We run carton and bag lines in several halls, and people still stack the goods onto pallets by hand. We need a six-axis palletizing robot arm that picks from a conveyor, swings round and sets down on a pallet, and that also serves as a general handling arm between campaigns. Our own fitters keep the machines running and we pay for every repair, so drives and cables must be reachable with hand tools. The halls have old, thin floors. Carton dust collects mostly round the gripper. We already have the control cabinet and the fence. Demand across our sites and sister companies is about 600 arms a year.

| Need | Target or limit |
|---|---|
| Load, gripper included | 20 kg, centred up to 120 mm ahead of the tool face and 80 mm off its axis |
| Reach, swing axis to tool face | at least 1,700 mm |
| Swing | at least 140° to each side |
| 150° swing, full load at full reach | 2 s at most |
| Repeatability | ±0.1 mm |
| Mass of the arm without floor fixing (hall hoist) | 260 kg at most |
| Floor fixing | within 1.1 × 1.35 m; M12 anchors, 2.5 kN pull each at most, emergency stops included |
| Tool face | ISO 9409-1-63-4-M6 |
| Supply | 220 V, 5.9 kW |
| Protection | IP40; IP54 at the wrist |
| Changing any motor on site | 2 h at most |
| Price without cabinet | €12,000 at most |

**Design reasoning**

**What the load asks of each axis**

I start at the tool and work back. The load's centre may lie 120 mm ahead of the flange, and my wrist needs 164 mm from its centre to the flange. With the 80 mm side offset the lever is 295 mm, so J5 holds 20 × 9.81 × 0.295 = 58 N m, plus a few for the hand itself. J4 sees the same when the hand is bent square. J6 holds 20 × 9.81 × 0.08 = 16 N m.

For the reach I choose 170 mm from J1 to J2, a 730 mm upper arm, and a forearm of 825 mm set 100 mm above the elbow. Stretched out, that gives 170 + 730 + 831 + 164 = 1,895 mm. The surplus over 1,700 lets the arm work bent at the pallet's far edge.

At J2 the load alone makes 20 × 9.81 × 1.856 = 364 N m. I estimate 45 kg for the upper arm, 28 for the elbow, 12 for forearm and fork and 5 for the hand, which add about 590. So J2 must hold some 950 N m and J3 about 360.

A spring or gas balancer would take much of that, but it wears and has to be paid for. A cycloidal reducer of 111:1 behind a 1.8 kW motor gives 1,050 N m rated and 2,550 at peak. That is enough if the estimated masses hold, so there is no balancer. The margin is only a tenth, and it governs everything beyond the shoulder: each kilogram at the wrist centre costs 15 N m at J2.

**Swinging without a cable round the waist**

A solid reducer with its motor in line would be the simplest J1, but the cables would then loop round the outside through 310°, where they snag. I take a hollow cycloidal reducer and lead the harness up a 50 mm tube. The motor stands beside it, 112 mm off the axis, and drives a one-piece centre gear, 23 to 89 teeth. With the reducer's 36.75 the ratio is 142. At 110°/s the motor turns at 110/6 × 142 = 2,600 rpm, under its 3,000.

Load, links and rotor come to about 200 kg m² about J1. At the rated 980 N m, reaching 1.92 rad/s adds 0.39 s to 150/110 = 1.36 s, so the swing takes about 1.8 s.

The made gears are 42CrMo4, hobbed and induction-hardened, with no ground flanks; the price asks for that. The play is 0.2 mm at 89 mm radius, and 0.1 mm at 36 mm where the centre gear meets the reducer's crank gears. Divided by 36.75, that makes 0.14 mrad, or 0.26 mm at full reach.

**One arm on one side**

A yoke round the shoulder would have to clear the J2 motor, which ends 223 mm from the middle plane, while the reducer's output face lies 100 mm out on the other side. That means a span of over 320 mm and a second bearing. I hang the arm on the reducer's output instead and let its main bearings take the tilt.

The one-sided arm must be stiff. At its waist it is a box of roughly 113 × 81 mm with walls of about 8 mm, about 5 × 10⁶ mm⁴. A mean 650 N m over 730 mm bends it by 0.56 mrad in ductile iron and 1.3 mrad in aluminium. At the load, 1.1 m beyond the elbow, that tilt alone makes 0.6 against 1.5 mm. Iron wins here, close to the shoulder, where its mass costs little torque. The turret is ductile iron too, and the base grey iron. Elbow, forearm, fork and wrist body are A356.

All these castings are hollow and cored. At 600 sets a year I have them sand-cast, with draft, and machine only the seats, holes and screw pockets. Brackets are laser-cut and bent. The ABS covers are moulded, and one wrist cover fits both sides of the fork.

**Where the wrist motors go**

Motors at the elbow with shafts through the forearm would save about 20 N m at J2 (1.49 kg moved in from 1.40 m and 1.15 kg from 1.61 m, both to 0.73 m). They would need nested shafts and bevel gears. I keep the motors in the wrist.

The 400 W J5 motor lies across the fork's root and drives a size 25 strain wave unit through a 5 mm pitch belt, 28 to 32 teeth. In line with J5, its 118 mm would stick out of the cheek. The 200 W J6 motor sits inside the wrist body, directly behind a size 20 unit. J4 has a hollow size 32 unit, with a 750 W motor above it and a 36 to 54 tooth gear pair.

| Axis | Holds, N m | Rated / peak, N m |
|---|---|---|
| J2 | 950 | 1,050 / 2,550 |
| J3 | 360 | 412 / 1,029 |
| J4 | 62 | 76 / 216 |
| J5 | 62 | 75 / 178 |
| J6 | 16 | 22 / 56 |

**The thin floor**

A hard J2 stop with the arm upright puts 2,550 N m on the shoulder and about 1,800 N sideways at 0.51 m, roughly 3,500 N m in all. Anchored through the base's own foot, with 379 mm from edge to far bolts, two anchors would each see 4.6 kN even before the arm's weight helps. So the base is bolted to a 16 mm steel plate of 1,000 × 1,200 mm. Its far anchors are 960 mm from the opposite edge, and the pull drops to 1.8 kN.

**Ends of travel**

J1 and J2 stop on rubber pads 3° past their limits, J3 on a bushed buffer. J4 and J5 have no hard stop, so only the soft limits spare their cables. A full-speed J1 overrun carries ½ × 200 × 1.92² = 370 J. I estimate that a pad takes about half of that before it bottoms. Larger pads would cost travel, so I rely on soft limits and brakes to slow the arm first. After an unbraked crash, stops and reducer must be inspected. For a runaway, the J1 and J2 pads must grow, or give way to shock absorbers, until they stop full speed and load with the motor still pushing; J1 has 15° of swing a side to spare for it, over which the motor adds up to 2,450 × 0.26 = 640 J to the 370. J3's buffer must be resized in the same way: the load alone brings ½ × 20 × (1.13 × 2.34)² = 70 J onto its 7 mm of rubber.

**Cables**

The harness is held on both sides of each joint that it crosses. It crosses J2 and J3 in sleeved loops and runs inside the upper arm. Two plug pairs in the elbow split off the wrist's harness, so the part that bends most is replaced alone. J1 is the tight place: if only the 280 mm straight rise takes the twist, 155° makes 554° a metre. Robot cables are commonly rated for 180 to 360, so the half coil below must share the twist. Spread over all 595 mm from post to clamp it is 260° a metre; the cables must be rated for more than that, and their life is to be tested. The J6 data cable is stripped ahead of J5, so only loose flexible wires, 0.5 mm² at most, cross that joint. A cell on a board behind the base's lid keeps the encoders' turn counts, and a slack loop lets the lid lie open while the cell is changed.

**Building and repairing it**

The J1 reducer and stop go under the turret, then the base onto the reducer's carrier; motors, J2 reducer and J2 stops follow. The upper arm hangs on J2, the elbow is built at the bench and screwed to it, and the wrist, still without its J6 unit, joins at J4. The harnesses go in before the J6 unit, the lid and the covers close over them. Gauge slots, and a pin hole at J5, set the zeros.

The J1 and J2 motors stand in the open, each on four M8 screws and two plugs. J3 and J4 come out through the elbow's covers, J5 through the wrist covers, J6 with its plate. The brake leaves with the motor, and a prop under the arm can slip. So before J2, J3 or J4 is opened, the gripper comes off, J5 is set straight, and the arm is laid on its own stops: the upper arm back on J2's rear pad, 68° from upright, and the forearm down on J3's buffer, some 10° below level. The last 3° they sink with the brakes released. The fork then lies about 40 mm above the turret's lifting eye.

In this pose weight holds J2 on its pad with 9.81 × (45 × 0.26 + 28 × 0.61) = 280 N m, as forearm and hand nearly balance over the shoulder, and J3 on its buffer with about 130. J4 keeps only the wrist's own imbalance, about 2 N m, which a hand can hold. J2 and J3 can still be pushed off their stops, J2 by some 900 N down on the tool face, so nobody may lift the arm or lean on it meanwhile. The stronger J2 stops and J3 buffer must carry the resting arm too, and the pose is to be checked again with them. J5 is held by its 6 mm zero pin, 54 mm off the axis. It must carry twice the holding torque in the table, as the link masses are estimates: 2 × 62 / 0.054 = 2,300 N. That is 81 N/mm² of shear, which a steel pin bears; its seat, only 5 mm deep in the wrist body, has still to be worked out. A joint whose motor has died is first brought to its place with its weight on the hall hoist and its brake released.

**Check against the brief**

The stronger stops and any added anchors are not yet in the model below and hold up its release; the one-sided approach is programming and does not.

- Load: the torques above hold it at J3 to J6. At J2 it isn't shown yet, as the 10% margin rests on estimated link masses: the links must be weighed before release, and lightened if they exceed them. The tilting loads on the reducers' bearings are to be tested.
- Reach: met, 1,895 mm.
- Swing: 155° each way as drawn, but missed until the stronger J1 stops are worked out: they must absorb some 1,010 J within the 15° to spare.
- Swing time: about 1.8 s by estimate; to be tested.
- Repeatability: missed at full reach if a point is approached from both sides, where J1's gear play alone is ±0.13 mm. Approached from one side, to be tested. The program must therefore approach each point always from its own side. A run between one conveyor and one pallet does so anyway; where the sides change, the detour may cost some of the swing's spare 0.2 s.
- Mass: met, 230 kg; the floor plate adds 150.
- Floor fixing: size met, 1.0 × 1.2 m (the sockets overhang the back edge by 8 mm). The 1.8 kN per anchor assumes that the plate stays flat. If it bends until only the foot's front edge bears, 414 mm from the rear anchors, they see 4.2 kN before the weight helps. So the plate's bending must be worked out, the plate stiffened if need be, and the pull tested. An unbraked crash into a stop is not covered. Its pull must be worked out with the new stops, and anchors added along the plate's edges until none sees over 2.5 kN.
- Tool face: met, with four M6 on a 63 mm circle, a 40 mm pilot bore and a 6 mm pin hole.
- Supply: 220 V met. The motor ratings add up to 6.25 kW but do not peak together; 5.9 kW is to be tested on a real cycle.
- Protection: to be tested. The wrist has gaskets and shaft seals.
- Motor change: to be tested; J5, with its belt, and J6, behind its reducer, will be the slowest.
- Price: not costed, so the €12,000 stays open until parts and assembly are priced at 600 a year. Unground gears, sand castings, bent brackets and the missing balancer serve it.

Three limits remain with the controller: with the arm far down it must keep it off the base and the floor, it must brake before the stops, and it must hold J4 and J5 within their ranges.

design.py (build123d, millimetres) builds the pieces and their assembly, and ends with product, the parts list, where each made piece names the folder of its shop programs. Its other words: bodies: what moves as one, the first standing still; joins: how the copies of a body hold; joints: a tree, each at 0 in the pose drawn; couples: gears, screws, belts and cables; order: each copy with the way it comes from, and how far; show: about six seconds of the product at work; stands: false if it is held, hung or bolted down; mounted: what a wall, door or bench holds; planet: wheels on a carrier; yearly: how many are made in a year; spec: the ratings, loads, sizes and flows of such a product; drives: what moves each axis; tools: tool points with their payload; unit: two parts of one bought reducer or screw; harnesses: wires and cables with their ends, holds and runs, cut to length. Part 1 of 4:

FILE: design.py
"""Six-axis handling and palletizing arm for 20 kg, on its floor plate.

Each link is drawn in its own frame: x forward, y toward the shoulder motor, z up.
"""
import math
from collections import defaultdict, namedtuple
from functools import cache

from build123d import *


# ---------------------------------------------------------------- axes and pose
SHOULDER = (170, 495)  # J2: forward of J1, above the mounting face
UPPER_ARM, ELBOW_OFFSET, FOREARM, HAND = 730, 100, 825, 164
POSE = {"J1": 0, "J2": -33, "J3": 61, "J4": 0, "J5": 61, "J6": 0}  # from upright and level; + is forward and down
RANGE = {"J1": (-155, 155), "J2": (-65, 140), "J3": (-110, 75), "J4": (-180, 180), "J5": (-115, 115), "J6": (-360, 360)}
SPEED = {"J1": 110, "J2": 140, "J3": 134, "J4": 273, "J5": 240, "J6": 375}
REDUCTION = {"J1": 36.75, "J2": 111, "J3": 121, "J4": 50, "J5": 80, "J6": 50}
DRAFT, LEAD_IN = 1.2, 0.5
EDGE_BREAK = 0.4  # the chamfer on machined edges that a hand meets
TIGHT, SNUG = 0.02, 0.01  # bearing seats: N7 in a bore, k5 to m5 on a shaft
PITCH = {3: 0.5, 4: 0.7, 5: 0.8, 6: 1, 8: 1.25, 10: 1.5, 12: 1.75, 14: 2, 16: 2}
CLEAR = {3: 3.4, 4: 4.5, 5: 5.5, 6: 6.6, 8: 9, 10: 11, 12: 13.5, 14: 15.5, 16: 18}
HEAD = {3: (5.5, 2.5), 4: (7, 3), 5: (8.5, 4), 6: (10, 5), 8: (13, 6), 10: (16, 8), 12: (18, 10), 14: (21, 12), 16: (24, 14)}
CENTRE = [(0, 0)]
CORD, THIN_CORD, SQUEEZED = 2, 1.5, 0.8  # O-rings, and the share of the cord that is left between the faces
SEAL_GAP = SQUEEZED * CORD
SEAL_LEAD = 20  # degrees of the cone that leads a shaft into its lip seal, DIN 3760
DOWELS = {5: 12, 10: 16}  # diameter and length; half of each stands in either piece
ZERO_SLOT = 6  # a flat gauge lies in the slots on both sides of a joint when its axis stands at zero

# A machined hole at each of the points, entered at start. Points are (y, z), (x, z) or (x, y) for the axes x, y and z.
# kind: drill (through), duct (blind), tap (blind), thread (tapped through), ream, sink (flat floor), seat (a fit, with a lead-in),
# slot (from the first point, where it is open, to the second)
Cut = namedtuple("Cut", "kind d axis points start end")
# A turned piece along z from 0: steps (diameter, up to z) outside and inside; grooves (diameter, from z, to z);
# lead: the z at which a seal's track begins, and how far its cone lies under the radius there.
Round = namedtuple("Round", "outside inside grooves lead", defaults=((), None))
# backlash: what is taken off each tooth. A made pair has 0.2, for 0.11 of error in its centres and 0.05 of growth on each wheel in the quench.
# The flanks are finish-hobbed and induction-hardened instead of carburised and ground
Teeth = namedtuple("Teeth", "module count start end backlash", defaults=[0.1])
# sockets: "round" and radial on the open motors; flat and facing back on the covered ones, on the "side" or at the "end"
Motor = namedtuple("Motor", "flange plate pilot spigot circle screw shaft reach key end_screw stator brake length cap sockets socket", defaults=["side", (16, 12)])


def circle_of(count, diameter, first=0, centre=(0, 0)):
    return [polar(diameter / 2, first + 360 * k / count, centre) for k in range(count)]


def polar(radius, angle, centre=(0, 0)):
    return centre[0] + radius * math.cos(math.radians(angle)), centre[1] + radius * math.sin(math.radians(angle))


def grid(us, vs):
    return [(u, v) for u in us for v in vs]


def oblong(u0, u1, v0, v1, r):
    """An outline is a band laid anticlockwise round circles (u, v, r); this one is a rectangle with round corners."""
    return [(u0 + r, v0 + r, r), (u1 - r, v0 + r, r), (u1 - r, v1 - r, r), (u0 + r, v1 - r, r)]


def corners(points):
    """The outline of an anticlockwise polygon (u, v, corner radius). Hollow corners get a negative radius."""
    circles = []
    for k, (u, v, r) in enumerate(points):
        here = Vector(u, v)
        a, b = ((Vector(*p[:2]) - here).normalized() for p in (points[k - 1], points[(k + 1) % len(points)]))
        centre = here + (a + b) * (r / abs(a.cross(b).Z))
        circles.append((centre.X, centre.Y, math.copysign(r, -a.cross(b).Z)))
    return circles


def seal_mouth(d, cord=CORD):
    return d + 3 * cord


def sealed_seat(d, axis, points, start, end, cord=CORD):
    """A pilot bore, opened out at its mouth for an O-ring that the flange squeezes."""
    floor = start + math.copysign(SQUEEZED * cord, end - start)
    return Cut("sink", seal_mouth(d, cord), axis, points, start, floor), Cut("seat", d, axis, points, floor, end)


def dowel_holes(d, axis, points, face, way):
    return Cut("ream", d, axis, points, face, face + way * (DOWELS[d] / 2 + 0.5))


def zero_slot(axis, angle, radii, face, depth, centre=(0, 0)):
    return Cut("slot", ZERO_SLOT, axis, [polar(r, angle, centre) for r in radii], face, face + depth)


def earth_seat(axis, at, face):
    """A bare spot face and the thread for an earth screw, which goes in along the axis."""
    return Cut("sink", 12, axis, [at], face - 3, face), Cut("tap", 4, axis, [at], face, face + 9)


def tie_slots(u, v, apart):
    wide, long = TIE_SLOT
    return [[(u + s * apart / 2, v + t * (long - wide) / 2, wide / 2) for t in (-1, 1)] for s in (-1, 1)]


def both_sides(points):
    return points + [(-u, *rest) for u, *rest in points[::-1] if u]


# ---------------------------------------------------------------- AC servo motors
MAIN_MOTOR = Motor(130, 14, 110, 5, 145, 8, 22, 55, 6, 6, 116, 152, 205, 85, "round")  # J1 and J2
ELBOW_MOTOR = MAIN_MOTOR._replace(stator=104, brake=140, length=193, sockets="side", socket=(21, 16))
ROLL_MOTOR = Motor(80, 8, 70, 3, 90, 6, 19, 35, 6, 6, 80, 112, 138, 72)
BEND_MOTOR = Motor(60, 7, 50, 3, 70, 5, 14, 30, 5, 4, 68, 96, 118, 54, "end")
FLANGE_MOTOR = BEND_MOTOR._replace(stator=48, brake=76, length=96, sockets="side")
POWER_PLUG, SIGNAL_PLUG = (29, 62, 46), (23, 56, 40)  # M23 and M17: across, socket to elbow, elbow to tail
SOCKET_HIGH, TIE_BOLTS = 14, circle_of(4, 134, 32)
INPUT_GEARS, END_WASHERS = {"J2": 100, "J3": 80}, {6: (28, 3), 4: (20, 2)}

# ---------------------------------------------------------------- hard stops
# Past each working limit of J1 and J2 a pad meets a flank of the casting with its whole face, and gives 10 before its screw heads are reached.
OVERRUN = 3  # degrees from the limit to the pad
PAD, PAD_SCREWS, PAD_FLOOR, PAD_THREAD = (40, 34, 16), [(-9, 0), (9, 0)], 3.5, 8
J1_STOP = (127, 194, 32, 52)  # the block's inner and outer end, width, height


def stop_flank(r):
    """Half the width of the base's stop post, this far behind J1."""
    lean = math.radians(180 - RANGE["J1"][1] - OVERRUN)
    return r * math.tan(lean) - (J1_STOP[2] / 2 + PAD[2]) / math.cos(lean)


# ---------------------------------------------------------------- floor plate and base
PLATE_WIDE, PLATE_BACK, PLATE_FRONT, PLATE_THICK = 1000, -250, 950, 16
PLATE = oblong(PLATE_BACK, PLATE_FRONT, -PLATE_WIDE / 2, PLATE_WIDE / 2, 3)
ANCHORS, ANCHOR_HOLE = grid((PLATE_BACK + 40, PLATE_FRONT - 40), (-460, 460)), 14
FOOT = 175
FOOT_BOLTS = grid((-FOOT, FOOT), (-FOOT, FOOT))
FOOT_DOWELS, FOOT_DOWEL = [(s * (FOOT - 17), s * (FOOT - 17)) for s in (-1, 1)], (10, 30)
PLATE_CUTS = [Cut("thread", 16, "z", FOOT_BOLTS, PLATE_THICK, 0), Cut("drill", ANCHOR_HOLE, "z", ANCHORS, PLATE_THICK, 0),
              Cut("ream", FOOT_DOWEL[0], "z", FOOT_DOWELS, PLATE_THICK, -1)]
BASE_PARTING, FLANGE_TOP, FOOT_TOP, BASE_CEILING, J1_SEAT, BASE_TOP = 6, 22, 28, 154, 180, 184
BELL = [(0, BASE_PARTING), (183, BASE_PARTING), (183, FLANGE_TOP), (174, FLANGE_TOP, 12), (131, 82, 190), (128, 166, 8), (99, 168, 3), (98, BASE_TOP)]
BOX_BACK, BOX_HALF, BOX_TOP, STOP_TOP, POST_TOP = -226, 105, 150, 227, 233
STOP_POST = corners([(-r, s * (stop_flank(min(r, 196)) + 1), 6) for s in (1, -1) for r in (144, 196, 214)[::s]])  # at its foot, with 1 for the draft
ZERO_PAD = oblong(-206, -170, -13, 13, 4)
ROOF_RIB = corners([(-200, 160, 2), (-196, 120, 8), (-146, 120, 20), (-100, 160, 2)])  # it carries the stop post to both side walls of the box
LID_SCREWS = grid((-93, 93), (24, 78, 132))
LABEL, LABEL_SEAT, LABEL_THICK = oblong(-210, -136, 46, 114, 4), -101, 1
LABEL_SCREWS = grid((-205, -141), (51, 109))
J1_OUTPUT_SCREWS = [polar(71, a + b) for a in (0, 120, 240) for b in (-24, 0, 24)]
J1_TUBE_SCREWS = circle_of(3, 66)
J1_DOWEL = [polar(71, 300)]
J1_DRAIN, J1_DRAIN_SEAT, J1_SUMP = (23, 173), 92, (23, 23)  # new grease goes down through the reducer and leaves under its carrier
POST, POST_AT, POST_SCREWS = (30, 4, 19, 8, 146), (-64, 0), [(-8, 0), (8, 0)]  # width, thickness, screws to leg, screws to heel, leg
POST_TIE, TIE_HOLE = 128, 7  # the harness is tied this far under the ceiling, lies in half a coil and rises 280 along J1, whose twist it takes
POST_HOLES = [(0, POST_TIE - 8), (0, POST_TIE + 8)]
BASE_EARTH, BASE_EARTH_SEAT = (-73, 121), -202  # on a boss just inside the window, facing it
BASE_CUTS = [
    Cut("drill", CLEAR[16], "z", FOOT_BOLTS, 0, FOOT_TOP),
    Cut("ream", FOOT_DOWEL[0], "z", FOOT_DOWELS, 0, FOOT_TOP + 4),
    Cut("sink", 168, "z", CENTRE, BASE_CEILING - 2, BASE_CEILING),
    *sealed_seat(52, "z", CENTRE, BASE_CEILING, J1_SEAT),
    Cut("drill", CLEAR[12], "z", J1_OUTPUT_SCREWS, BASE_CEILING, BASE_TOP),
    Cut("tap", 5, "z", J1_TUBE_SCREWS + [(POST_AT[0] + v, POST_AT[1] + u) for u, v in POST_SCREWS], BASE_CEILING, BASE_CEILING + 12),
    *earth_seat("x", BASE_EARTH, BASE_EARTH_SEAT),
    Cut("seat", 176, "z", CENTRE, BASE_TOP, J1_SEAT),
    dowel_holes(10, "z", J1_DOWEL, J1_SEAT, -1),
    zero_slot("z", 180, (211, 165), POST_TOP, -5),
    Cut("duct", 8, "z", [J1_SUMP], J1_SEAT, J1_DRAIN[1]),
    Cut("sink", 12, "y", [J1_DRAIN], 122, J1_DRAIN_SEAT), Cut("tap", 10, "y", [J1_DRAIN], J1_DRAIN_SEAT, J1_DRAIN_SEAT - 12),
    Cut("duct", 8.5, "y", [J1_DRAIN], J1_DRAIN_SEAT, J1_SUMP[1]),
    Cut("tap", 5, "x", LID_SCREWS, BOX_BACK, BOX_BACK + 11),
    Cut("thread", 3, "y", LABEL_SCREWS, LABEL_SEAT, -92)]
LID, LID_THICK = oblong(-101, 101, 15, 141, 6), 4
POWER_INLET, SIGNAL_INLET = INLETS = [((-62, 78), 103), ((62, 78), 83)]  # Han 16B and 10B bulkhead housings: middle, pitch of the screws
INLET_SCREWS, INLET_DEEP = {pitch: grid((-16, 16), (-pitch / 2, pitch / 2)) for _, pitch in INLETS}, 14
POWER_PINS = [*grid((-22, -7.5, 7.5), (-10.5, -3.5, 3.5, 10.5)), *grid((19, 25), (-8, 0, 8)), (-35, 0), (35, 0)]  # the last two are the frame's earth
SIGNAL_PINS = grid(range(-21, 22, 7), range(-10, 11, 4))
BOARD_SIZE, BOARD_AT, BOARD_LIFT = (70, 80, 1.6), (0, 72), 10
BOARD_SCREWS, BOARD_HOLE = grid((-30, 30), (-35, 35)), 3.2
CELL_AT, CELL_PEGS, CELL_PEG = (-26, -21), [(2.75, 6), (49.23, -6)], 2.64  # AA holder, from its plus pin
EARTH_AT = (0, 121)
LID_CUTS = [
    Cut("thread", 4, "z", [(u + a, v + b) for (u, v), pitch in INLETS for a, b in INLET_SCREWS[pitch]] + [EARTH_AT], LID_THICK, 0),
    Cut("thread", 3, "z", [(u + BOARD_AT[0], v + BOARD_AT[1]) for u, v in BOARD_SCREWS], LID_THICK, 0)]

# ---------------------------------------------------------------- J1 and turret
J1_RING, TURRET_FOOT, DRUM_TOP, DECK, GEAR_ROOF = (250, 192), 246, 328, 320, 308
J1_CASE_SCREWS = circle_of(16, 233, 11.25)
CENTRE_TEETH, J1_PINION_TEETH = Teeth(2, 89, 60, 78), Teeth(2, 23, 0, 20)
SUN_TEETH, CRANK_TEETH, J1_PINS = Teeth(1.5, 48, 12, 24, 0.07), Teeth(1.5, 33, 13, 23, 0.03), 52  # the centre gear's small wheel drives the reducer's cranks
CRANK_ANGLES = (60, 180, 300)
CRANKS = [polar(SUN_TEETH.module * (SUN_TEETH.count + CRANK_TEETH.count) / 2, a) for a in CRANK_ANGLES]
J1_MOTOR_AT = (0, CENTRE_TEETH.module * (CENTRE_TEETH.count + J1_PINION_TEETH.count) / 2)
J1_MOTOR_SEAT, CENTRE_GEAR_AT, J1_PINION_AT = 369, 226, 285
CENTRE_GEAR = Round([(60 - SNUG, 10), (65, 12), (75, 60), (182, 78), (65, 82), (60 + SNUG, 92)], [(53, 92)], [(67, SUN_TEETH.end, 42)])
GEAR_FLOAT = 0.4  # it slides into the reducer's own bearing; the upper one is pressed onto it, and slides into the turret
J1_PINION = Round([(50, 20), (38, 78)], [(29, 28), (22, 78)])
J1_TUBE = Round([(80, 4), (51.95, 26), (50, 184)], [(44, 184)], lead=(184, 1.8))
J1_TUBE_CUTS = [Cut("drill", CLEAR[5], "z", J1_TUBE_SCREWS, 0, 4)]
TURRET_PARTING, RING_RADIUS, RING_FACE, WEB_FACE = -4, 130, -54, -44
LIFTING_EYE, EYE_AT = [(SHOULDER[0] + u, SHOULDER[1] + v, r) for u, v, r in ((0, 142, 14), (-17, 122, 6), (17, 122, 6))], -37
LUGS, LUG_END = [(-70, 264), (70, 264)], 172
J2_CASE_SEAT, J2_MOTOR_SEAT, J2_FACE = -36, 18, -100
J2_CASE_SCREWS, J2_PIN_HOLES = circle_of(12, 220, 15), circle_of(2, 220, 120)
J2_ZERO, RING_SCREW = 135, (-20, SHOULDER[1])
# A hardened dowel and two M12 hold each stop block.
J2_STOP_RADIUS, LUG_FLANK = 146, 7  # the arm's lug has radial flanks, this many degrees from its middle
J2_STOP, J2_STOP_SCREWS, J2_STOP_HEADS = (-27, 34, PAD[0], 42), [(-14, 0), (14, 0)], 29  # back and padded end, width, height
J2_PAD_AT = (0, J2_STOP[3] - PAD[1] / 2)
J2_PAD_FACES = [(90 - limit - s * (OVERRUN + LUG_FLANK), s) for limit, s in zip(RANGE["J2"][::-1], (1, -1))]
# Each block's dowel, and the way that its pad looks
J2_STOPS = [(polar(-J2_STOP[1] - PAD[2], a + 90 * s, polar(J2_STOP_RADIUS, a, SHOULDER)), a + 90 * s) for a, s in J2_PAD_FACES]
J1_STOP_HEADS, J1_STOP_DOWEL, J1_STOP_SCREWS = 36, [(136, 0)], [(136, -21), (136, 21)]
J1_STOP_SADDLE = J1_RING[0] / 2 + 0.2  # the foot's toes bear on the reducer's ring when a blow would turn the block
J1_STOP_FOOT = [(*polar(J1_STOP_SADDLE + 5, -19), 5), *((J1_STOP[1] - 3, s * (J1_STOP[2] / 2 - 1), 3) for s in (-1, 1)), (*polar(J1_STOP_SADDLE + 5, 19), 5),
                (20, 0, 19 - J1_STOP_SADDLE)]
J1_PAD_AT = (172, PAD[1] / 2)
J1_STOP_CUTS = [Cut("sink", 20, "z", J1_STOP_SCREWS, 0, J1_STOP_HEADS), Cut("drill", CLEAR[12], "z", J1_STOP_SCREWS, J1_STOP[3], J1_STOP_HEADS),
                dowel_holes(10, "z", J1_STOP_DOWEL, J1_STOP[3], -1),
                *(Cut("tap", 4, "y", [(J1_PAD_AT[0] + u, J1_PAD_AT[1]) for u, _ in PAD_SCREWS], s * J1_STOP[2] / 2, s * (J1_STOP[2] / 2 - PAD_THREAD)) for s in (-1, 1))]
J2_STOP_CUTS = [Cut("sink", 20, "z", J2_STOP_SCREWS, J2_STOP[3], J2_STOP_HEADS), Cut("drill", CLEAR[12], "z", J2_STOP_SCREWS, 0, J2_STOP_HEADS),
                dowel_holes(10, "z", CENTRE, 0, 1), Cut("tap", 4, "x", [(u, J2_PAD_AT[1]) for u, _ in PAD_SCREWS], J2_STOP[1], J2_STOP[1] - PAD_THREAD)]
BRACKET_SEAT, BRACKET_SCREWS, BRACKET_THICK, BRACKET_FACE, GLAND_HIGH = 336, [(-41, 24), (41, 24)], 5, -64, 52
TIE_BRACKET = (16, 2, 20, 7, 34)  # width, thickness, screw to leg, screw to heel, leg
TIE_SLOT, TIE_SLOTS_APART, TIE_FROM_TIP = (2.5, 6.5), 8, 10  # the cable ties are threaded through closed slots
J1_CLAMP, J1_CLAMP_SCREWS = (25, 44, 10), [(-27, 8), (27, 8)]  # bore, outside, height: it grips the harness and shuts the J1 tube
BRACKET, BRACKET_CORNER, HEEL_CORNER, BRACKET_HOLE = (100, 40, 84), 30, 2, 40  # width, heel, height
BRACKET_CUTS = [Cut("thread", 5, "z", J1_CLAMP_SCREWS, BRACKET_THICK, 0)]
TURRET_CUTS = [
    Cut("seat", 200, "z", CENTRE, TURRET_FOOT, TURRET_FOOT + 7),
    Cut("seat", 78, "z", CENTRE, GEAR_ROOF, GEAR_ROOF + 10 + GEAR_FLOAT),
    Cut("sink", 72, "z", CENTRE, GEAR_ROOF + 10 + GEAR_FLOAT, DECK),
    Cut("seat", 65, "z", CENTRE, DECK, DECK + 8),
    Cut("sink", 53, "z", CENTRE, DECK + 8, 334),
    Cut("tap", 10, "z", J1_CASE_SCREWS, TURRET_FOOT, TURRET_FOOT + 19),
    Cut("thread", 12, "z", J1_STOP_SCREWS, TURRET_FOOT, 271),
    dowel_holes(10, "z", J1_STOP_DOWEL, TURRET_FOOT, 1),
    zero_slot("z", 180, (153, 134), TURRET_FOOT, 5),
    *sealed_seat(MAIN_MOTOR.pilot, "z", [J1_MOTOR_AT], J1_MOTOR_SEAT, J1_MOTOR_SEAT - 7),
    Cut("tap", 8, "z", circle_of(4, MAIN_MOTOR.circle, 45, J1_MOTOR_AT), J1_MOTOR_SEAT, J1_MOTOR_SEAT - 14),
    Cut("tap", 6, "z", BRACKET_SCREWS, BRACKET_SEAT, BRACKET_SEAT - 14),
    Cut("sink", 246, "y", [SHOULDER], RING_FACE, J2_CASE_SEAT),
    Cut("seat", 182, "y", [SHOULDER], J2_CASE_SEAT, J2_CASE_SEAT + 7),
    Cut("tap", 12, "y", circle_of(12, 220, 15, SHOULDER), J2_CASE_SEAT, J2_CASE_SEAT + 22),
    Cut("tap", 12, "y", [polar(u, way, at) for at, way in J2_STOPS for u, _ in J2_STOP_SCREWS], RING_FACE, RING_FACE + 24),
    dowel_holes(10, "y", [at for at, _ in J2_STOPS], RING_FACE, 1),
    zero_slot("y", J2_ZERO, (135, 121), RING_FACE, 5, SHOULDER),
    Cut("drill", 10, "y", [LIFTING_EYE[0][:2]], EYE_AT - 9, EYE_AT + 9),
    *sealed_seat(MAIN_MOTOR.pilot, "y", [SHOULDER], J2_MOTOR_SEAT, J2_MOTOR_SEAT - 7),
    Cut("tap", 8, "y", circle_of(4, MAIN_MOTOR.circle, 45, SHOULDER), J2_MOTOR_SEAT, J2_MOTOR_SEAT - 14),
    *(Cut("tap", 12, "y", LUGS, s * LUG_END, s * (LUG_END - 22)) for s in (-1, 1))]
J1_GREASE, J2_GREASE = (8, 298), (SHOULDER[0] - 78, SHOULDER[1])
J1_VENT = (-58, -66)
RING_SCREW_CUTS = [Cut("tap", 4, "x", [RING_SCREW], SHOULDER[0] + RING_RADIUS, SHOULDER[0] + RING_RADIUS - 12)]
TURRET_CUTS += [Cut("sink", 16, "y", [J1_GREASE], -129, -125), Cut("tap", 10, "y", [J1_GREASE], -125, -112), Cut("drill", 8.5, "y", [J1_GREASE], -125, -92),
                Cut("thread", 10, "y", [J2_GREASE], 0, -20), Cut("thread", 10, "z", [J1_VENT], DECK, GEAR_ROOF - 1)]

# ---------------------------------------------------------------- upper arm
ARM_PARTING, ARM_WALL = -163, 8
ARM_CROWN = [(-166, -102), (-198, 0), (-221, 100), (-232, 200), (-234, 330), (-226, 460), (-208, 590), (-183, 730), (-166, 804)]  # (y, z)
ARM_ROWS = [(0, -94, 86, -112, -199), (100, -96, 61, -121, -222), (200, -98, 42, -131, -233), (330, -96, 28, -142, -235),
            (460, -86, 27, -145, -227), (590, -69, 42, -136, -209), (730, -62, 65, -124, -184)]  # z, back, front, inner and outer face
FLUTE, FLUTE_RADIUS = [(-26, -229, 146), (-34, -227, 250), (-35, -225, 360), (-29, -219, 470), (-17, -213, 574)], 45
LOWER_HUB, UPPER_HUB = (196, 176, -130), (138, 122, -134)  # outside, pocket, floor
J3_FACE = -112
J2_GROUPS, J2_GROUP, WASHER_PLATE_THICK = (90, 210, 330), [(49, 0), (71, -18), (71, 0), (71, 18)], 3  # each group of four screws bears on one steel plate
WASHER_PLATES = {a: [(*polar(r, a + b), 11) for r, b in J2_GROUP] for a in (0, *J2_GROUPS)}
WASHER_SEAT_PLAY = 2
J2_OUTPUT_SCREWS = [(u, v) for a in J2_GROUPS for u, v, _ in WASHER_PLATES[a]]
J3_OUTPUT_SCREWS = [polar(47, a + b) for a in (0, 180) for b in (-31, 0, 31)]
J2_DOWEL, J3_DOWEL, J3_ZERO = [polar(62, 270)], [polar(47, 90)], 180
ARM_PADS = [(-28, 130, -230), (-16, 590, -214)]  # x, z, face
ARM_CLAMPS = [(-25, 99, -208, -219), (-12, 640, -187, -198)]  # x, z, seat inside, seat of the screws
CLAMP, CLAMP_SCREWS, CONDUIT = (60, 42, 16), (-24, 24), 31
NOTCH = (CONDUIT, 29)  # width and depth: the saddle squeezes the sleeve, packed here with rubber tape, against the arm's wall
SADDLE = [(2 - CLAMP[0] / 2, 2, 2), (-2 - NOTCH[0] / 2, 2, 2), (0, NOTCH[1] - NOTCH[0] / 2, -NOTCH[0] / 2), (2 + NOTCH[0] / 2, 2, 2), (CLAMP[0] / 2 - 2, 2, 2),
          *both_sides([(CLAMP[0] / 2 - 16, CLAMP[1] - 16, 16)])]
CLAMP_CUTS = [Cut("tap", 5, "y", [(u, CLAMP[2] / 2) for u in CLAMP_SCREWS], 0, 12)]
ARM_LUG = corners(both_sides([(r * math.tan(math.radians(LUG_FLANK)) + 1, r, round_off)  # at its root, with 1 for the draft
                              for r, round_off in ((J2_STOP_RADIUS - 24, 6), (J2_STOP_RADIUS + 20, 9))]))
ARM_LUG_END = -68
LUG_GUSSET = corners([(-128, 92, 2), (-104, 92, 2), (ARM_LUG_END, 128, 2), (-128, 128, 2)])  # (y, z): down to the hub
LUG_RIB = corners([(-120, 96, 2), (-120, 200, 2), (-156, 164, 12), (-156, 126, 12)])  # inside, it carries the lug to the front and back walls
ARM_EARTH, ARM_EARTH_SEAT = polar(64, 150), -137  # on a boss in the lower hub
J3_BUFFER_AT, J3_BUFFER_SEAT = (0, UPPER_ARM - 128), -116
J3_BUFFER_BUSH = Round([(26, 28)], [(13, 15), (19, 28)])
ARM_CUTS = [
    Cut("seat", 180, "y", CENTRE, J2_FACE + 3, J2_FACE),
    Cut("seat", 140, "y", [(0, UPPER_ARM)], J3_FACE + 2, J3_FACE),
    dowel_holes(10, "y", J2_DOWEL, J2_FACE, -1), dowel_holes(10, "y", [(x, z + UPPER_ARM) for x, z in J3_DOWEL], J3_FACE, -1),
    zero_slot("y", J2_ZERO, (103, 88), J2_FACE + 3, -3), zero_slot("y", J3_ZERO, (98, 80), J3_FACE + 2, -5, (0, UPPER_ARM)),
    Cut("tap", 5, "x", [(J3_FACE - 3.5, UPPER_ARM)], 93, 83),
    Cut("thread", 10, "x", [(ARM_PARTING + 8, UPPER_ARM)], UPPER_HUB[0] / 2 + 1, UPPER_HUB[1] / 2 - 1),  # for a lifting eye
    Cut("tap", 12, "y", [J3_BUFFER_AT], J3_BUFFER_SEAT, J3_BUFFER_SEAT - 18),
    Cut("drill", CLEAR[12], "y", J2_OUTPUT_SCREWS, J2_FACE, LOWER_HUB[2] - 2),
    Cut("drill", CLEAR[14], "y", [(x, z + UPPER_ARM) for x, z in J3_OUTPUT_SCREWS], J3_FACE, UPPER_HUB[2] - 2),
    Cut("thread", 10, "y", CENTRE, J2_FACE, LOWER_HUB[2] - 2),
    Cut("thread", 10, "y", [(0, UPPER_ARM)], J3_FACE, UPPER_HUB[2] - 2),
    *earth_seat("y", ARM_EARTH, ARM_EARTH_SEAT),
    Cut("sink", 23, "y", [(x, z + UPPER_ARM) for x, z in J3_OUTPUT_SCREWS], UPPER_HUB[2] - 4, UPPER_HUB[2]),
    *(Cut("tap", 6, "y", [(x - 24, z), (x + 24, z)], y, y + 6) for x, z, y in ARM_PADS),
    *(Cut("sink", 11, "y", [(x + u, z) for u in CLAMP_SCREWS], head - 5, head) for x, z, y, head in ARM_CLAMPS),
    *(Cut("drill", CLEAR[5], "y", [(x + u, z) for u in CLAMP_SCREWS], head, y) for x, z, y, head in ARM_CLAMPS)]

# ---------------------------------------------------------------- elbow
J4_AXIS = (0, ELBOW_OFFSET)
DRUM_RADIUS, DRUM_FACE, COVER_FACE, ELBOW_WALL = 107, -108, 135, 8
LOBE = [(0, 0, DRUM_RADIUS), (58, 98, 50)]
HUMP_ROWS = [(-72, 38, 252, 80, 194, 30), (60, 42, 252, 86, 194, 30), (130, 38, 238, 80, 180, 70), (172, 31, 218, 64, 166, 84),
             (204, 18, 180, 42, 146, 90)]  # x, half the top, top, half the width, shoulder, bottom
CHIN_ROWS = [(70, 6, 74), (108, 46, 73), (145, 74, 70), (196, 92, 62)]  # x, z, radius
NOSE, BULKHEAD = 210, (128, 144)
OGIVE = [(0, 30), (70, 30), (94, 112, 150), (76, 192, 60), (75, NOSE)]
REAR_SLOPE, REAR_FACE = 50, 108
REAR = Plane(origin=(0, 0, 0), x_dir=(0, -1, 0), z_dir=(-math.sin(math.radians(REAR_SLOPE)), 0, math.cos(math.radians(REAR_SLOPE)))).offset(REAR_FACE)
REAR_WINDOW = corners(both_sides([(63, 52, 14), (67, 166, 14), (37, 216, 14)]))
CAP = corners(both_sides([(78, 30, 24), (81, 165, 30), (39, 235, 20)]))
CAP_SCREWS = [(s * u, v) for s in (-1, 1) for u, v in ((66, 41), (73, 128), (30, 228))]
CAP_CUTS = [Cut("tap", 4, "z", CAP_SCREWS, 0, -9)]
COVER_WALL, CAP_RIM, CAP_HIGH, CAP_BLEND, SIDE_COVER_HIGH = 3, 13, 55, 2, 62
WELL, WELL_BOSS = 9, 13.5  # across the floor of a screw's well in a cover, and across its wall
SIDE_COVER = [(u, -v, r - 3) for u, v, r in LOBE]
DRUM_SCREWS, LOBE_SCREWS = [polar(98, a) for a in (135, 205, 280, 350)], [polar(43, a, LOBE[1][:2]) for a in (5, 120)]
SIDE_COVER_SCREWS = DRUM_SCREWS + LOBE_SCREWS
DRUM_WALL = 10  # at the parting; the draft thins it toward the cover, so it freezes toward the J3 seat
DRUM_RIB, LOBE_BEAD = (22, 14), 11  # under the cover's screws; a rib is thickest at its foot, through which it is fed
J3_PILOT, J3_CASE_SEAT, J3_MOTOR_SEAT, J3_MOTOR_TURN = 160, -72, -20, 62
J3_CASE_SCREWS, J3_GREASE = circle_of(16, 175), polar(73, J3_MOTOR_TURN + 180)
J3_LUGS = [polar(122, 3.5), polar(122, 141.5)]
GLAND_AT, GLAND_SEAT = (83, 141), -100
GLAND_PLATE, GLAND_SCREWS, GLAND_HOLE, GLAND_LONG = (80, 4), circle_of(4, 67, 45), 40.5, 42
ELBOW_PADS = [(88, 52, 258), (158, 38, 235)]  # x, half the length, top
J4_WHEEL_TEETH, J4_PINION_TEETH = Teeth(1.5, 54, 0, 15), Teeth(1.5, 36, 14, 32)
J4_MOTOR_AT = (0, ELBOW_OFFSET + J4_WHEEL_TEETH.module * (J4_WHEEL_TEETH.count + J4_PINION_TEETH.count) / 2)
J4_MOTOR_PAD = oblong(-40, 40, J4_MOTOR_AT[1] - 40, J4_MOTOR_AT[1] + 40, 14)
J4_CASE_SCREWS, J4_OUTPUT_SCREWS = circle_of(12, 125, 15), circle_of(8, 72, 22.5)
J4_RING_DOWEL, J4_DOWEL, UNDERSIDE = [(0, -66)], [(36, 0)], 270
J4_FILL, J4_FILL_SEAT, J4_DRAIN, J4_DRAIN_SEAT = (0, 188), 206, (192, ELBOW_OFFSET), -80
FILLER_BOSS = [(*J4_FILL, 14), (-20, 164, 6), (20, 164, 6)]
ELBOW_TIE_TURN = 38
ELBOW_TIE = polar(26, ELBOW_TIE_TURN, J4_AXIS)
ELBOW_TIE_CUTS = [Cut("tap", 5, "x", [ELBOW_TIE], BULKHEAD[0], BULKHEAD[0] + 9.5)]
# The harness bracket: a foot beside the J3 motor, a shelf to which the harness is tied, and a panel that holds the wrist's plugs
SHELF, SHELF_THICK, SHELF_BACK, SHELF_TIES, SHELF_SLOTS_APART = 84, 2, 14, [(54, -4), (28, 54)], 14  # z of its underside, x of its rear edge
SHELF_FOOT, SHELF_SCREWS = (36, 72, 64), [(44, 72), (64, 72)]  # from and to x, z of its end
PANEL, PANEL_FACE = (46, 88, 127), 72
PANEL_PLUGS = {"wrist motors": ("Mini-Fit 2x6", (67, 102), (31.8, 11.8)), "wrist encoders": ("Micro-Fit 2x7", (67, 118), (25.9, 7.1))}  # the ears of each housing snap into its window
PANEL_WINDOWS = [oblong(x - wide / 2, x + wide / 2, z - high / 2, z + high / 2, 0.5) for _, (x, z), (wide, high) in PANEL_PLUGS.values()]
SHELF_PAD = [(*p, 6.5) for p in SHELF_SCREWS]
ELBOW_CUTS = [
    Cut("tap", 5, "y", SHELF_SCREWS, J3_MOTOR_SEAT, J3_MOTOR_SEAT - 12),
    Cut("sink", 192, "y", CENTRE, DRUM_FACE, J3_CASE_SEAT),
    *sealed_seat(J3_PILOT, "y", CENTRE, J3_CASE_SEAT, -48, THIN_CORD),
    zero_slot("y", J3_ZERO, (111, 94), DRUM_FACE, 5),
    Cut("tap", 8, "y", J3_CASE_SCREWS, J3_CASE_SEAT, J3_CASE_SEAT + 19),
    Cut("tap", 4, "y", [(GLAND_AT[0] + u, GLAND_AT[1] + v) for u, v in GLAND_SCREWS], GLAND_SEAT, GLAND_SEAT + 9),
    Cut("tap", 10, "y", [J4_DRAIN], J4_DRAIN_SEAT, J4_DRAIN_SEAT + 13), Cut("drill", 8.5, "y", [J4_DRAIN], J4_DRAIN_SEAT, -50),
    *sealed_seat(ELBOW_MOTOR.pilot, "y", CENTRE, J3_MOTOR_SEAT, J3_MOTOR_SEAT - 7),
    Cut("tap", 8, "y", circle_of(4, ELBOW_MOTOR.circle, 45 + J3_MOTOR_TURN), J3_MOTOR_SEAT, J3_MOTOR_SEAT - 14),
    Cut("tap", 10, "y", [J3_GREASE], J3_MOTOR_SEAT, J3_MOTOR_SEAT - 13), Cut("drill", 8.5, "y", [J3_GREASE], J3_MOTOR_SEAT, -49),
    Cut("tap", 4, "y", SIDE_COVER_SCREWS, COVER_FACE, COVER_FACE - 10),
    Cut("seat", 113, "x", [J4_AXIS], NOSE, NOSE - 6 - SEAL_GAP),
    dowel_holes(5, "x", [(u, v + ELBOW_OFFSET) for u, v in J4_RING_DOWEL], NOSE, -1),
    Cut("seat", 42, "x", [J4_AXIS], BULKHEAD[1], BULKHEAD[1] - 8),
    Cut("sink", 34, "x", [J4_AXIS], BULKHEAD[1] - 8, BULKHEAD[0] - 2),
    Cut("tap", 6, "x", [(u, v + ELBOW_OFFSET) for u, v in J4_CASE_SCREWS], NOSE, NOSE - 16),
    *sealed_seat(ROLL_MOTOR.pilot, "x", [J4_MOTOR_AT], *BULKHEAD, THIN_CORD),
    Cut("tap", 6, "x", circle_of(4, ROLL_MOTOR.circle, 45, J4_MOTOR_AT), BULKHEAD[0], BULKHEAD[0] + 10),
    Cut("sink", 14, "x", [J4_FILL], J4_FILL_SEAT + 3, J4_FILL_SEAT), Cut("sink", 14, "y", [J4_DRAIN], J4_DRAIN_SEAT - 3, J4_DRAIN_SEAT),
    Cut("tap", 10, "x", [J4_FILL], J4_FILL_SEAT, J4_FILL_SEAT - 13), Cut("drill", 8.5, "x", [J4_FILL], J4_FILL_SEAT, 167),
    *(Cut("tap", 6, "z", [(x, 9 - half), (x, half - 9)], top, top - 9) for x, half, top in ELBOW_PADS)]
J4_PINION = Round([(34, 14), (57, 32)], [(19, 32)])
J4_WHEEL, J4_WHEEL_AT, J4_WHEEL_SCREWS = Round([(84, 15), (58, 33)], [(34, 30), (52, 33)]), 150, circle_of(6, 43)
J4_WHEEL_CUTS = [Cut("drill", CLEAR[4], "z", J4_WHEEL_SCREWS, 0, 30)]
J4_RING = Round([(148, 59)], [(113, 22), (140, 59)])
J4_RING_CUTS = [Cut("drill", CLEAR[6], "z", J4_CASE_SCREWS, 0, 22), dowel_holes(5, "z", J4_RING_DOWEL, 0, 1), zero_slot("z", UNDERSIDE, (79, 68), 59, -5)]

# ---------------------------------------------------------------- forearm, from J3
J4_FACE, ROOT, ROOT_SEAT, NECK = 270, 271, 285, 588
ROOT_SCREWS, NECK_SCREWS, J4_TUBE_SCREWS = circle_of(6, 130, 30), circle_of(6, 84), circle_of(3, 48)
ROOT_DOWEL, NECK_DOWEL = [(65, 0)], [polar(41, UNDERSIDE)]
ROOT_HEADS, NECK_HEADS, WASHER = 302, NECK - 9, 1.6
ROOT_SINK = 21  # wide enough for a counterbore that reaches past the neck
NECK_POCKET, NECK_POCKET_FLOOR = oblong(NECK_HEADS - 22, NECK_HEADS, -9, 9, 3), 35.8
J4_DISC = Round([(102, 4), (145.95, 18)], [(90, 3), (40, 3 + SEAL_GAP), (32.05, 18 - SEAL_GAP), (40, 18)])
J4_DISC_CUTS = [Cut("drill", CLEAR[8], "z", J4_OUTPUT_SCREWS, 18, 3), Cut("thread", 8, "z", ROOT_SCREWS, 18, 4), Cut("tap", 4, "z", J4_TUBE_SCREWS, 18, 9),
                dowel_holes(5, "z", J4_DOWEL, 3, 1), dowel_holes(5, "z", ROOT_DOWEL, 18, -1)]
J4_TUBE = Round([(32, 153), (57, 156)], [(26, 156)], lead=(0, 1.5))
J4_TUBE_CUTS = [Cut("drill", CLEAR[4], "z", J4_TUBE_SCREWS, 156, 153)]
FOREARM_SKIN = [(79, 306, 6), (54, 328, 45), (35, 560, 10), (49, 570, 4)]  # (radius, x, blend)
FOREARM_CUTS = [
    Cut("seat", 146, "x", CENTRE, ROOT, ROOT_SEAT),
    Cut("drill", CLEAR[8], "x", ROOT_SCREWS, ROOT_SEAT, 303),
    Cut("seat", 62, "x", CENTRE, NECK, NECK - 4),
    Cut("sink", ROOT_SINK, "x", ROOT_SCREWS, 342, ROOT_HEADS),
    Cut("drill", CLEAR[6], "x", NECK_SCREWS, NECK, NECK - 10),
    dowel_holes(5, "x", ROOT_DOWEL, ROOT_SEAT, 1), dowel_holes(5, "x", NECK_DOWEL, NECK, -1), zero_slot("x", UNDERSIDE, (84, 69), ROOT, 5)]

# ---------------------------------------------------------------- fork and wrist, from the wrist centre
J5_MOTOR_AT, NECK_SPIGOT = (-160, 0), (61.95, 3)
CHEEK, CHEEK_RIM = [(0, 0, 75), (*J5_MOTOR_AT, 64)], 11
CABLE_FACE, CABLE_FLOOR, BELT_FLOOR, BELT_FACE, FORK_GAP, FORK_ROOT = -72, -58, 62, 90, 46, -105
WRIST_COVER_HIGH, WRIST_COVER_SEAT = 30, 22
GASKET_WIDE, GASKET_THICK, GASKET_GAP = 12, 1.5, 1  # closed-cell foam, squeezed by a third
J5_ZERO, ZERO_PIN = [(54, 0)], 6  # a pin passes the cheek into the wrist body when J5 stands at zero
WRIST_COVER_SCREWS = [*(polar(69, a) for a in (-90, 0, 90)), *(polar(58, a, J5_MOTOR_AT) for a in (90, 180, 270))]
J5_CASE_SCREWS, J5_OUTPUT_SCREWS, STUB_SCREWS = circle_of(8, 96, 22.5), circle_of(8, 42, 22.5), circle_of(4, 66, 45)
J5_OUTPUT_HEADS = 39  # the output face of a size 25 strain wave unit takes eight M8; their heads are sunk clear of the J6 motor
LEDGE, MOTOR_PLATE_THICK, MOTOR_PLATE_SLIDE, MOTOR_PLATE_HOLE = 80, 5, 2, BEND_MOTOR.pilot + 0.4
MOTOR_PLATE, MOTOR_PLATE_SCREWS = [(0, 0, 49), (32, -44, 5), (32, 44, 5)], grid((-6, 25), (-40.5, 40.5))
SLOT_WASHER = (5.3, 10, 1)  # ISO 7089, it bridges the motor plate's slots
MOTOR_PLATE_CUTS = [Cut("thread", 5, "z", circle_of(4, BEND_MOTOR.circle, 45), MOTOR_PLATE_THICK, 0)]
JACK_BLOCK, JACK_AT, JACK_SCREWS = (10, 34, 28), -103, [(0, -11), (0, 11)]
JACK_HIGH = LEDGE + MOTOR_PLATE_THICK / 2 - BELT_FLOOR
JACK_CUTS = [Cut("drill", CLEAR[4], "z", JACK_SCREWS, JACK_BLOCK[2], 0), Cut("thread", 4, "x", [(0, JACK_HIGH)], 5, -5)]
FORK_CLIP, CLIP = (-78, 13), (11.5, 2.4, 13)  # the clip's bore, tab and reach
CLIP_EYE = (-CLIP[2], (CLIP[0] + CLIP[1]) / 2)
BELT_SIDE_PADS = [((0, 0), 110), *(((JACK_AT, v), 18) for _, v in JACK_SCREWS)]
CABLE_SIDE_PADS = [((0, 0), 80), (FORK_CLIP, 18)]
FORK_PAD, FORK_PAD_TOP = [(-148, -24), (-148, 24)], 71
NOSE_PAD, NOSE_PAD_HALF = oblong(66, 78, 49, 60, 3), 13  # on the tip of the thick cheek
FORK_CUTS = [
    Cut("seat", 86, "y", CENTRE, BELT_FLOOR, FORK_GAP - 1),
    Cut("tap", 5, "y", J5_CASE_SCREWS, BELT_FLOOR, BELT_FLOOR - 10),
    Cut("tap", 5, "y", [(J5_MOTOR_AT[0] + u, v) for u, v in MOTOR_PLATE_SCREWS], LEDGE, LEDGE - 13),
    Cut("tap", 4, "y", [(JACK_AT, v) for _, v in JACK_SCREWS], BELT_FLOOR, BELT_FLOOR - 9),
    Cut("tap", 4, "y", WRIST_COVER_SCREWS, BELT_FACE, BELT_FACE - 10),
    Cut("seat", 54, "y", CENTRE, CABLE_FLOOR, 1 - FORK_GAP),
    Cut("thread", 4, "y", STUB_SCREWS + [FORK_CLIP], CABLE_FLOOR, -FORK_GAP),
    Cut("tap", 4, "y", WRIST_COVER_SCREWS, CABLE_FACE, CABLE_FACE + 10),
    Cut("ream", ZERO_PIN, "y", J5_ZERO, CABLE_FLOOR, 1 - FORK_GAP),
    Cut("tap", 6, "x", NECK_SCREWS, NECK - FOREARM, NECK - FOREARM + 16),
    dowel_holes(5, "x", NECK_DOWEL, NECK - FOREARM, 1),
    Cut("tap", 5, "z", FORK_PAD, FORK_PAD_TOP, FORK_PAD_TOP - 9)]
# The cap's nose reaches into the driven pulley, so that the belt pulls between the two bearings. A shoulder and a circlip shut them in.
J5_CAP_AT, J5_BEARINGS_AT, J5_SPACER, CIRCLIP_AT, CIRCLIP = 76, (83, 93), (12, 15, 4), 81.7, (20.5, 25.2, 1.2)  # DIN 472 24
J5_CAP = Round([(66.95, 2), (107, 8), (32, 25)], [(24, 23.1), (20, 25)], [(CIRCLIP[1], CIRCLIP_AT - J5_CAP_AT - 0.1, CIRCLIP_AT - J5_CAP_AT + CIRCLIP[2])])
J5_CAP_CUTS = [Cut("drill", CLEAR[5], "z", J5_CASE_SCREWS, 2, 8)]
J5_SHAFT, J5_SHAFT_AT = Round([(12 + SNUG, 12), (15, 21), (12 + SNUG, 49)], [], lead=(12, 1)), 62
J5_SHAFT_CUTS = [Cut("tap", 4, "z", CENTRE, 49, 40), Cut("tap", 4, "z", CENTRE, 0, 9)]
J5_KEY, J5_KEYS_AT, KEYSEAT = (4, 10), (6.2, 42.6), 2.5  # DIN 6885 A
BELT_PITCH, BELT_WIDE, PULLEY_TEETH = 5, 9, (28, 32)
GROOVE = (2.2, 1.6, 7, 0.5)  # HTD 5M: depth, radius of the floor, flare of the flanks, radius of the tips

PULLEY_TIPS = [round(n * BELT_PITCH / math.pi - 1.14, 2) for n in PULLEY_TEETH]
MOTOR_PULLEY = Round([(24, 9), (49, 11), (PULLEY_TIPS[0], 22), (24, 27)], [(14, 27)])
J5_PULLEY = Round([(42, 11), (PULLEY_TIPS[1], 22), (56, 26)], [(12, 13), (34, 26)])
PULLEY_HUB, PULLEY_WEB = 15.5, 10  # the hub clamps the bearings' inner rings
PULLEY_END, BELT_AT = 112, 90.5  # the belt runs between the driven pulley's inner flange and the motor pulley's outer one
STUB = Round([(76, 4), (53.95, 17), (49.98, 25)], [(42, 25)])  # the support bearing floats on it, 1 off the shoulder
EDGE_BUSHES = {"J1": (38, 44, 50, 16), "J4": (21, 26, 29, 12), "J5": (37, 42, 48, 26)}  # bore, seat, flange, length
STUB_CUTS = [Cut("drill", CLEAR[4], "z", STUB_SCREWS, 0, 4)]
WRIST_HALF, WRIST_RADIUS, WRIST_FACE = 44, 55, 86
J6_PLATE_SCREWS, J6_PLATE_DOWELS = grid((-34, 34), (-45, 45)), [(37.5, 30), (-37.5, -24)]  # the dowels fit one way only
WRIST_CUTS = [
    Cut("seat", 65 - TIGHT, "y", CENTRE, -WRIST_HALF, 7 - WRIST_HALF),
    Cut("sink", 59, "y", CENTRE, 7 - WRIST_HALF, -28),
    Cut("sink", 14, "y", J5_OUTPUT_SCREWS, 30, J5_OUTPUT_HEADS),
    Cut("seat", 20, "y", CENTRE, WRIST_HALF, WRIST_HALF - 4 - SEAL_GAP),
    Cut("drill", CLEAR[8], "y", J5_OUTPUT_SCREWS, WRIST_HALF, J5_OUTPUT_HEADS - 1),
    Cut("ream", ZERO_PIN, "y", J5_ZERO, -WRIST_HALF, 6 - WRIST_HALF),
    Cut("tap", 5, "x", J6_PLATE_SCREWS, WRIST_FACE, WRIST_FACE - 14),
    dowel_holes(5, "x", J6_PLATE_DOWELS, WRIST_FACE, -1)]
J6_PLATE_THICK, J6_BOSS, J6_MOTOR_SEAT = 14, (93, 21), 10
# The plate's corners swing between the fork's cast cheeks, so they are no wider than the wrist body; only the boss swells beyond it.
J6_PLATE_END = corners(both_sides([(WRIST_HALF - 1, 0, 3), (WRIST_HALF - 1, WRIST_RADIUS - 5, 3), (WRIST_HALF - 6, WRIST_RADIUS, 3)]))[1:-1]
J6_PLATE_HALF = [(0.5, 0, J6_BOSS[0] / 2), (WRIST_HALF + 11, 23, -12), *J6_PLATE_END, (-WRIST_HALF - 11, 23, -12)]
J6_PLATE = [(s * u, s * v, r) for s in (1, -1) for u, v, r in J6_PLATE_HALF]
J6_CASE_SCREWS, J6_JACK_HOLES, J6_OUTPUT_SCREWS = circle_of(12, 85), circle_of(4, 85, 15), circle_of(8, 62, 22.5)
J6_TIE_BRACKET, J6_TIE_AT = (16, 2, 8.5, 5, 90), (0, 36)  # it reaches over the motor's sockets, so that J5 pulls on no plug
J6_PLATE_CUTS = [
    Cut("seat", 60, "z", CENTRE, J6_BOSS[1], J6_BOSS[1] - 2.5 - SEAL_GAP),
    Cut("tap", 4, "z", J6_CASE_SCREWS, J6_BOSS[1], J6_BOSS[1] - 9),
    Cut("sink", 10, "z", J6_PLATE_SCREWS, J6_PLATE_THICK, 8), Cut("drill", CLEAR[5], "z", J6_PLATE_SCREWS, 8, 0),
    Cut("tap", 4, "z", [J6_TIE_AT], 0, 7), dowel_holes(5, "z", J6_PLATE_DOWELS, 0, 1), zero_slot("z", UNDERSIDE, (61, 50), J6_PLATE_THICK, -5),
    *sealed_seat(FLANGE_MOTOR.pilot, "z", CENTRE, J6_MOTOR_SEAT, J6_BOSS[1] - 2, THIN_CORD),
    Cut("thread", 5, "z", circle_of(4, FLANGE_MOTOR.circle, 45), J6_BOSS[1], J6_MOTOR_SEAT)]
J6_MOTOR_POCKET = oblong(-31, 31, -31, 31, 7)
J6_FACE, J6_BEARING_SCREWS = 148, circle_of(16, 73)
J6_DOWEL = [(-24, 0)]
TOOL_FLANGE = Round([(29.95, 3), (80, 19)], [(0, 13), (40, 19)])  # ISO 9409-1-63-4-M6
TOOL_FLANGE_CUTS = [Cut("sink", 10, "z", J6_OUTPUT_SCREWS, 19, 11), Cut("drill", CLEAR[5], "z", J6_OUTPUT_SCREWS, 11, 3),
                    Cut("tap", 6, "z", circle_of(4, 63, 45), 19, 9), Cut("ream", 6, "z", [(31.5, 0)], 19, 11),
                    dowel_holes(5, "z", J6_DOWEL, 3, 1), zero_slot("z", UNDERSIDE, (45, 36), 3, 5)]


# ================================================================ shapes that the pieces are built from
AXES = {"x": (Vector(0, 1, 0), Vector(0, 0, 1), Vector(1, 0, 0)),
        "y": (Vector(1, 0, 0), Vector(0, 0, 1), Vector(0, 1, 0)),
        "z": (Vector(1, 0, 0), Vector(0, 1, 0), Vector(0, 0, 1))}
CUT = Mode.SUBTRACT


def spot(axis, point, w):
    u, v, n = AXES[axis]
    return u * point[0] + v * point[1] + n * w


def seat(axis, point, w, way=1, turn=0):
    """A place on a face that looks along the axis (way 1) or against it (way -1)."""
    return Plane(spot(axis, point, w), x_dir=spot(axis, polar(1, turn), 0), z_dir=AXES[axis][2] * way).location


def rod(axis, d, start, end, at=(0, 0), end_d=None):
    plane = Plane(seat(axis, at, start, math.copysign(1, end - start), -90))
    return Solid.make_cylinder(d / 2, abs(end - start), plane) if end_d is None else Solid.make_cone(d / 2, end_d / 2, abs(end - start), plane)


def boss(axis, d, root, face, at=(0, 0), draft=DRAFT):
    return rod(axis, d + 2 * abs(face - root) * math.tan(math.radians(draft)), root, face, at, d)


def block(x0, x1, y0, y1, z0, z1):
    return Solid.make_box(x1 - x0, y1 - y0, z1 - z0, Plane((x0, y0, z0)))


def arcs(circles, grow=0):
    """For each circle of an outline: where the band meets it, its middle, where it leaves, and the radius."""
    normals = []
    for (u, v, r), (p, q, s) in zip(circles, circles[1:] + circles[:1]):
        normals.append(math.degrees(math.atan2(q - v, p - u) - math.acos((r - s) / math.hypot(p - u, q - v))))
    out = []
    for k, (u, v, r) in enumerate(circles):
        sweep = (normals[k] - normals[k - 1]) % 360 - (360 if r < 0 else 0)
        out.append((*(polar(r + grow, normals[k - 1] + f * sweep, (u, v)) for f in (0, 0.5, 1)), r + grow))
    return out


def band(axis, circles, w, grow=0):
    bends, edges = arcs(circles, grow), []
    for (a, m, b, _), following in zip(bends, bends[1:] + bends[:1]):
        edges += [Edge.make_three_point_arc(*(spot(axis, p, w) for p in (a, m, b))), Edge.make_line(spot(axis, b, w), spot(axis, following[0], w))]
    return Wire(edges)


def slab(axis, circles, start, end, draft=0, edge=0, grow=0):
    """An outline drawn from start to end, narrowing by the draft, with the edge at its end rounded."""
    if draft:
        solid = Solid.make_loft([band(axis, circles, start, grow), band(axis, circles, end, grow - abs(end - start) * math.tan(math.radians(draft)))], True)
    else:
        solid = Solid.extrude(Face(band(axis, circles, start, grow)), AXES[axis][2] * (end - start))
    return solid.fillet(edge, [e for e in solid.edges() if abs(e.center().dot(AXES[axis][2]) - end) < 1e-4]) if edge else solid


def pillow(axis, circles, start, parting, end, draft=DRAFT, edge=0):
    """A slab with draft both ways from a parting."""
    return slab(axis, circles, parting, start, draft, edge) + slab(axis, circles, parting, end, draft, edge)


def prism(axis, points, start, end):
    return Solid.extrude(Face(Wire.make_polygon([spot(axis, p, start) for p in points])), AXES[axis][2] * (end - start))


def hexagon(flats, start, end):
    return prism("z", circle_of(6, flats / math.cos(math.pi / 6)), start, end)


def spun(axis, profile, at=(0, 0)):
    """A profile of (radius, place along the axis, blend radius if any), revolved."""
    place = lambda p: spot(axis, (at[0], at[1] - p[0]), p[1])
    face = Face(Wire.make_polygon([place(p) for p in profile]))
    for p in profile:
        if len(p) > 2:
            face = face.fillet_2d(p[2], [face.vertices().sort_by_distance(place(p))[0]])
    return Solid.revolve(face, 360, Axis(spot(axis, at, 0), AXES[axis][2]))


def contour(steps, side, lead=None):
    """(radius, z) along the outside (side 1) or the bore (side -1) of a turned piece, with its edges chamfered."""
    points, z = [], 0
    edge = lambda at: (lead[1], lead[1] / math.tan(math.radians(SEAL_LEAD))) if lead and at == lead[0] else (LEAD_IN, LEAD_IN)
    for k, (d, upto) in enumerate(steps):
        r = d / 2
        first = d and (k == 0 or side * (d - steps[k - 1][0]) > 2 * LEAD_IN)
        last = d and (k == len(steps) - 1 or side * (d - steps[k + 1][0]) > 2 * LEAD_IN)
        points += [(r - side * edge(z)[0], z), (r, z + edge(z)[1])] if first else [(r, z)]
        points += [(r, upto - edge(upto)[1]), (r - side * edge(upto)[0], upto)] if last else [(r, upto)]
        z = upto
    return points


def half_section(piece):
    inside = contour(piece.inside, -1) if piece.inside else [(0, 0), (0, piece.outside[-1][1])]
    return Face(Wire.make_polygon([(r, 0, z) for r, z in contour(piece.outside, 1, piece.lead) + inside[::-1]]))


def stack(start, *steps):
    """Cylinders (diameter, up to z) one on another."""
    ends = [start, *(z for _, z in steps)]
    return spun("z", [(0, start), *((d / 2, z) for k, (d, _) in enumerate(steps) for z in ends[k:k + 2]), (0, ends[-1])])


def pilot_drill(cut):
    """Diameter of the drill before a tap or reamer, and how far its full diameter goes past the end."""
    return (cut.d - 0.2, 1.5) if cut.kind == "ream" else (round(cut.d - PITCH[cut.d] + 0.001, 1), 2.5 * PITCH[cut.d])


def holes(cuts):
    solids = []
    for cut in cuts:
        way, r = math.copysign(1, cut.end - cut.start), cut.d / 2
        if cut.kind == "slot":
            solids.append(slab(cut.axis, [(*p, r) for p in cut.points], cut.start, cut.end))
            continue
        profile = [(r + LEAD_IN, cut.start), (r, cut.start + way * LEAD_IN)] if cut.kind == "seat" else [(r, cut.start)]
        profile, tip = [(0, cut.start), *profile, (r, cut.end)], cut.end
        if cut.kind in ("tap", "ream"):
            d, more = pilot_drill(cut)
            profile += [(d / 2, cut.end), (d / 2, cut.end + way * more)]
            tip += way * (more + d / 2 * math.tan(math.radians(20)))
        elif cut.kind == "duct":
            tip += way * r * math.tan(math.radians(20))
        solids += [spun(cut.axis, profile + [(0, tip)], p) for p in cut.points]
    return solids


def blend(a, b, radius):
    """Two bodies of a casting, with a fillet along their seam."""
    whole = a + b
    return whole.fillet(radius, new_edges(a, b, combined=whole))


def tooth_gaps(teeth):
    """The involute gaps of a spur wheel; a tooth stands on +x."""
    m, n = teeth.module, teeth.count
    base, root, tip = m * n / 2 * math.cos(math.radians(20)), m * (n / 2 - 1.25), m * (n / 2 + 1.05)
    involute = lambda r: math.tan(t := math.acos(min(base / r, 1))) - t
    half = lambda r: math.degrees((math.pi / 2 + teeth.backlash / m) / n + involute(r) - involute(m * n / 2))
    at = lambda r, side: Vector(*polar(r, 180 / n + side * half(r)), teeth.start)
    low = max(base, root + 0.2 * m)
    edges = [Edge.make_line(at(r, -1), at(r, 1)) for r in (root, tip + m)]
    for s in (-1, 1):
        edges += [Edge.make_line(at(root, s), at(low, s)), Edge.make_three_point_arc(at(low, s), at(m * n / 2, s), at(tip, s)), Edge.make_line(at(tip, s), at(tip + m, s))]
    gap = Solid.extrude(Face(Wire(edges)), (0, 0, teeth.end - teeth.start))
    return [gap.rotate(Axis.Z, 360 * k / n) for k in range(n)]


def keyway_top(bore, key):
    return bore / 2 + key / 2 - 0.2  # DIN 6885


def keyway(bore, key, start, end):
    return block(0, keyway_top(bore, key), -key / 2, key / 2, start, end)
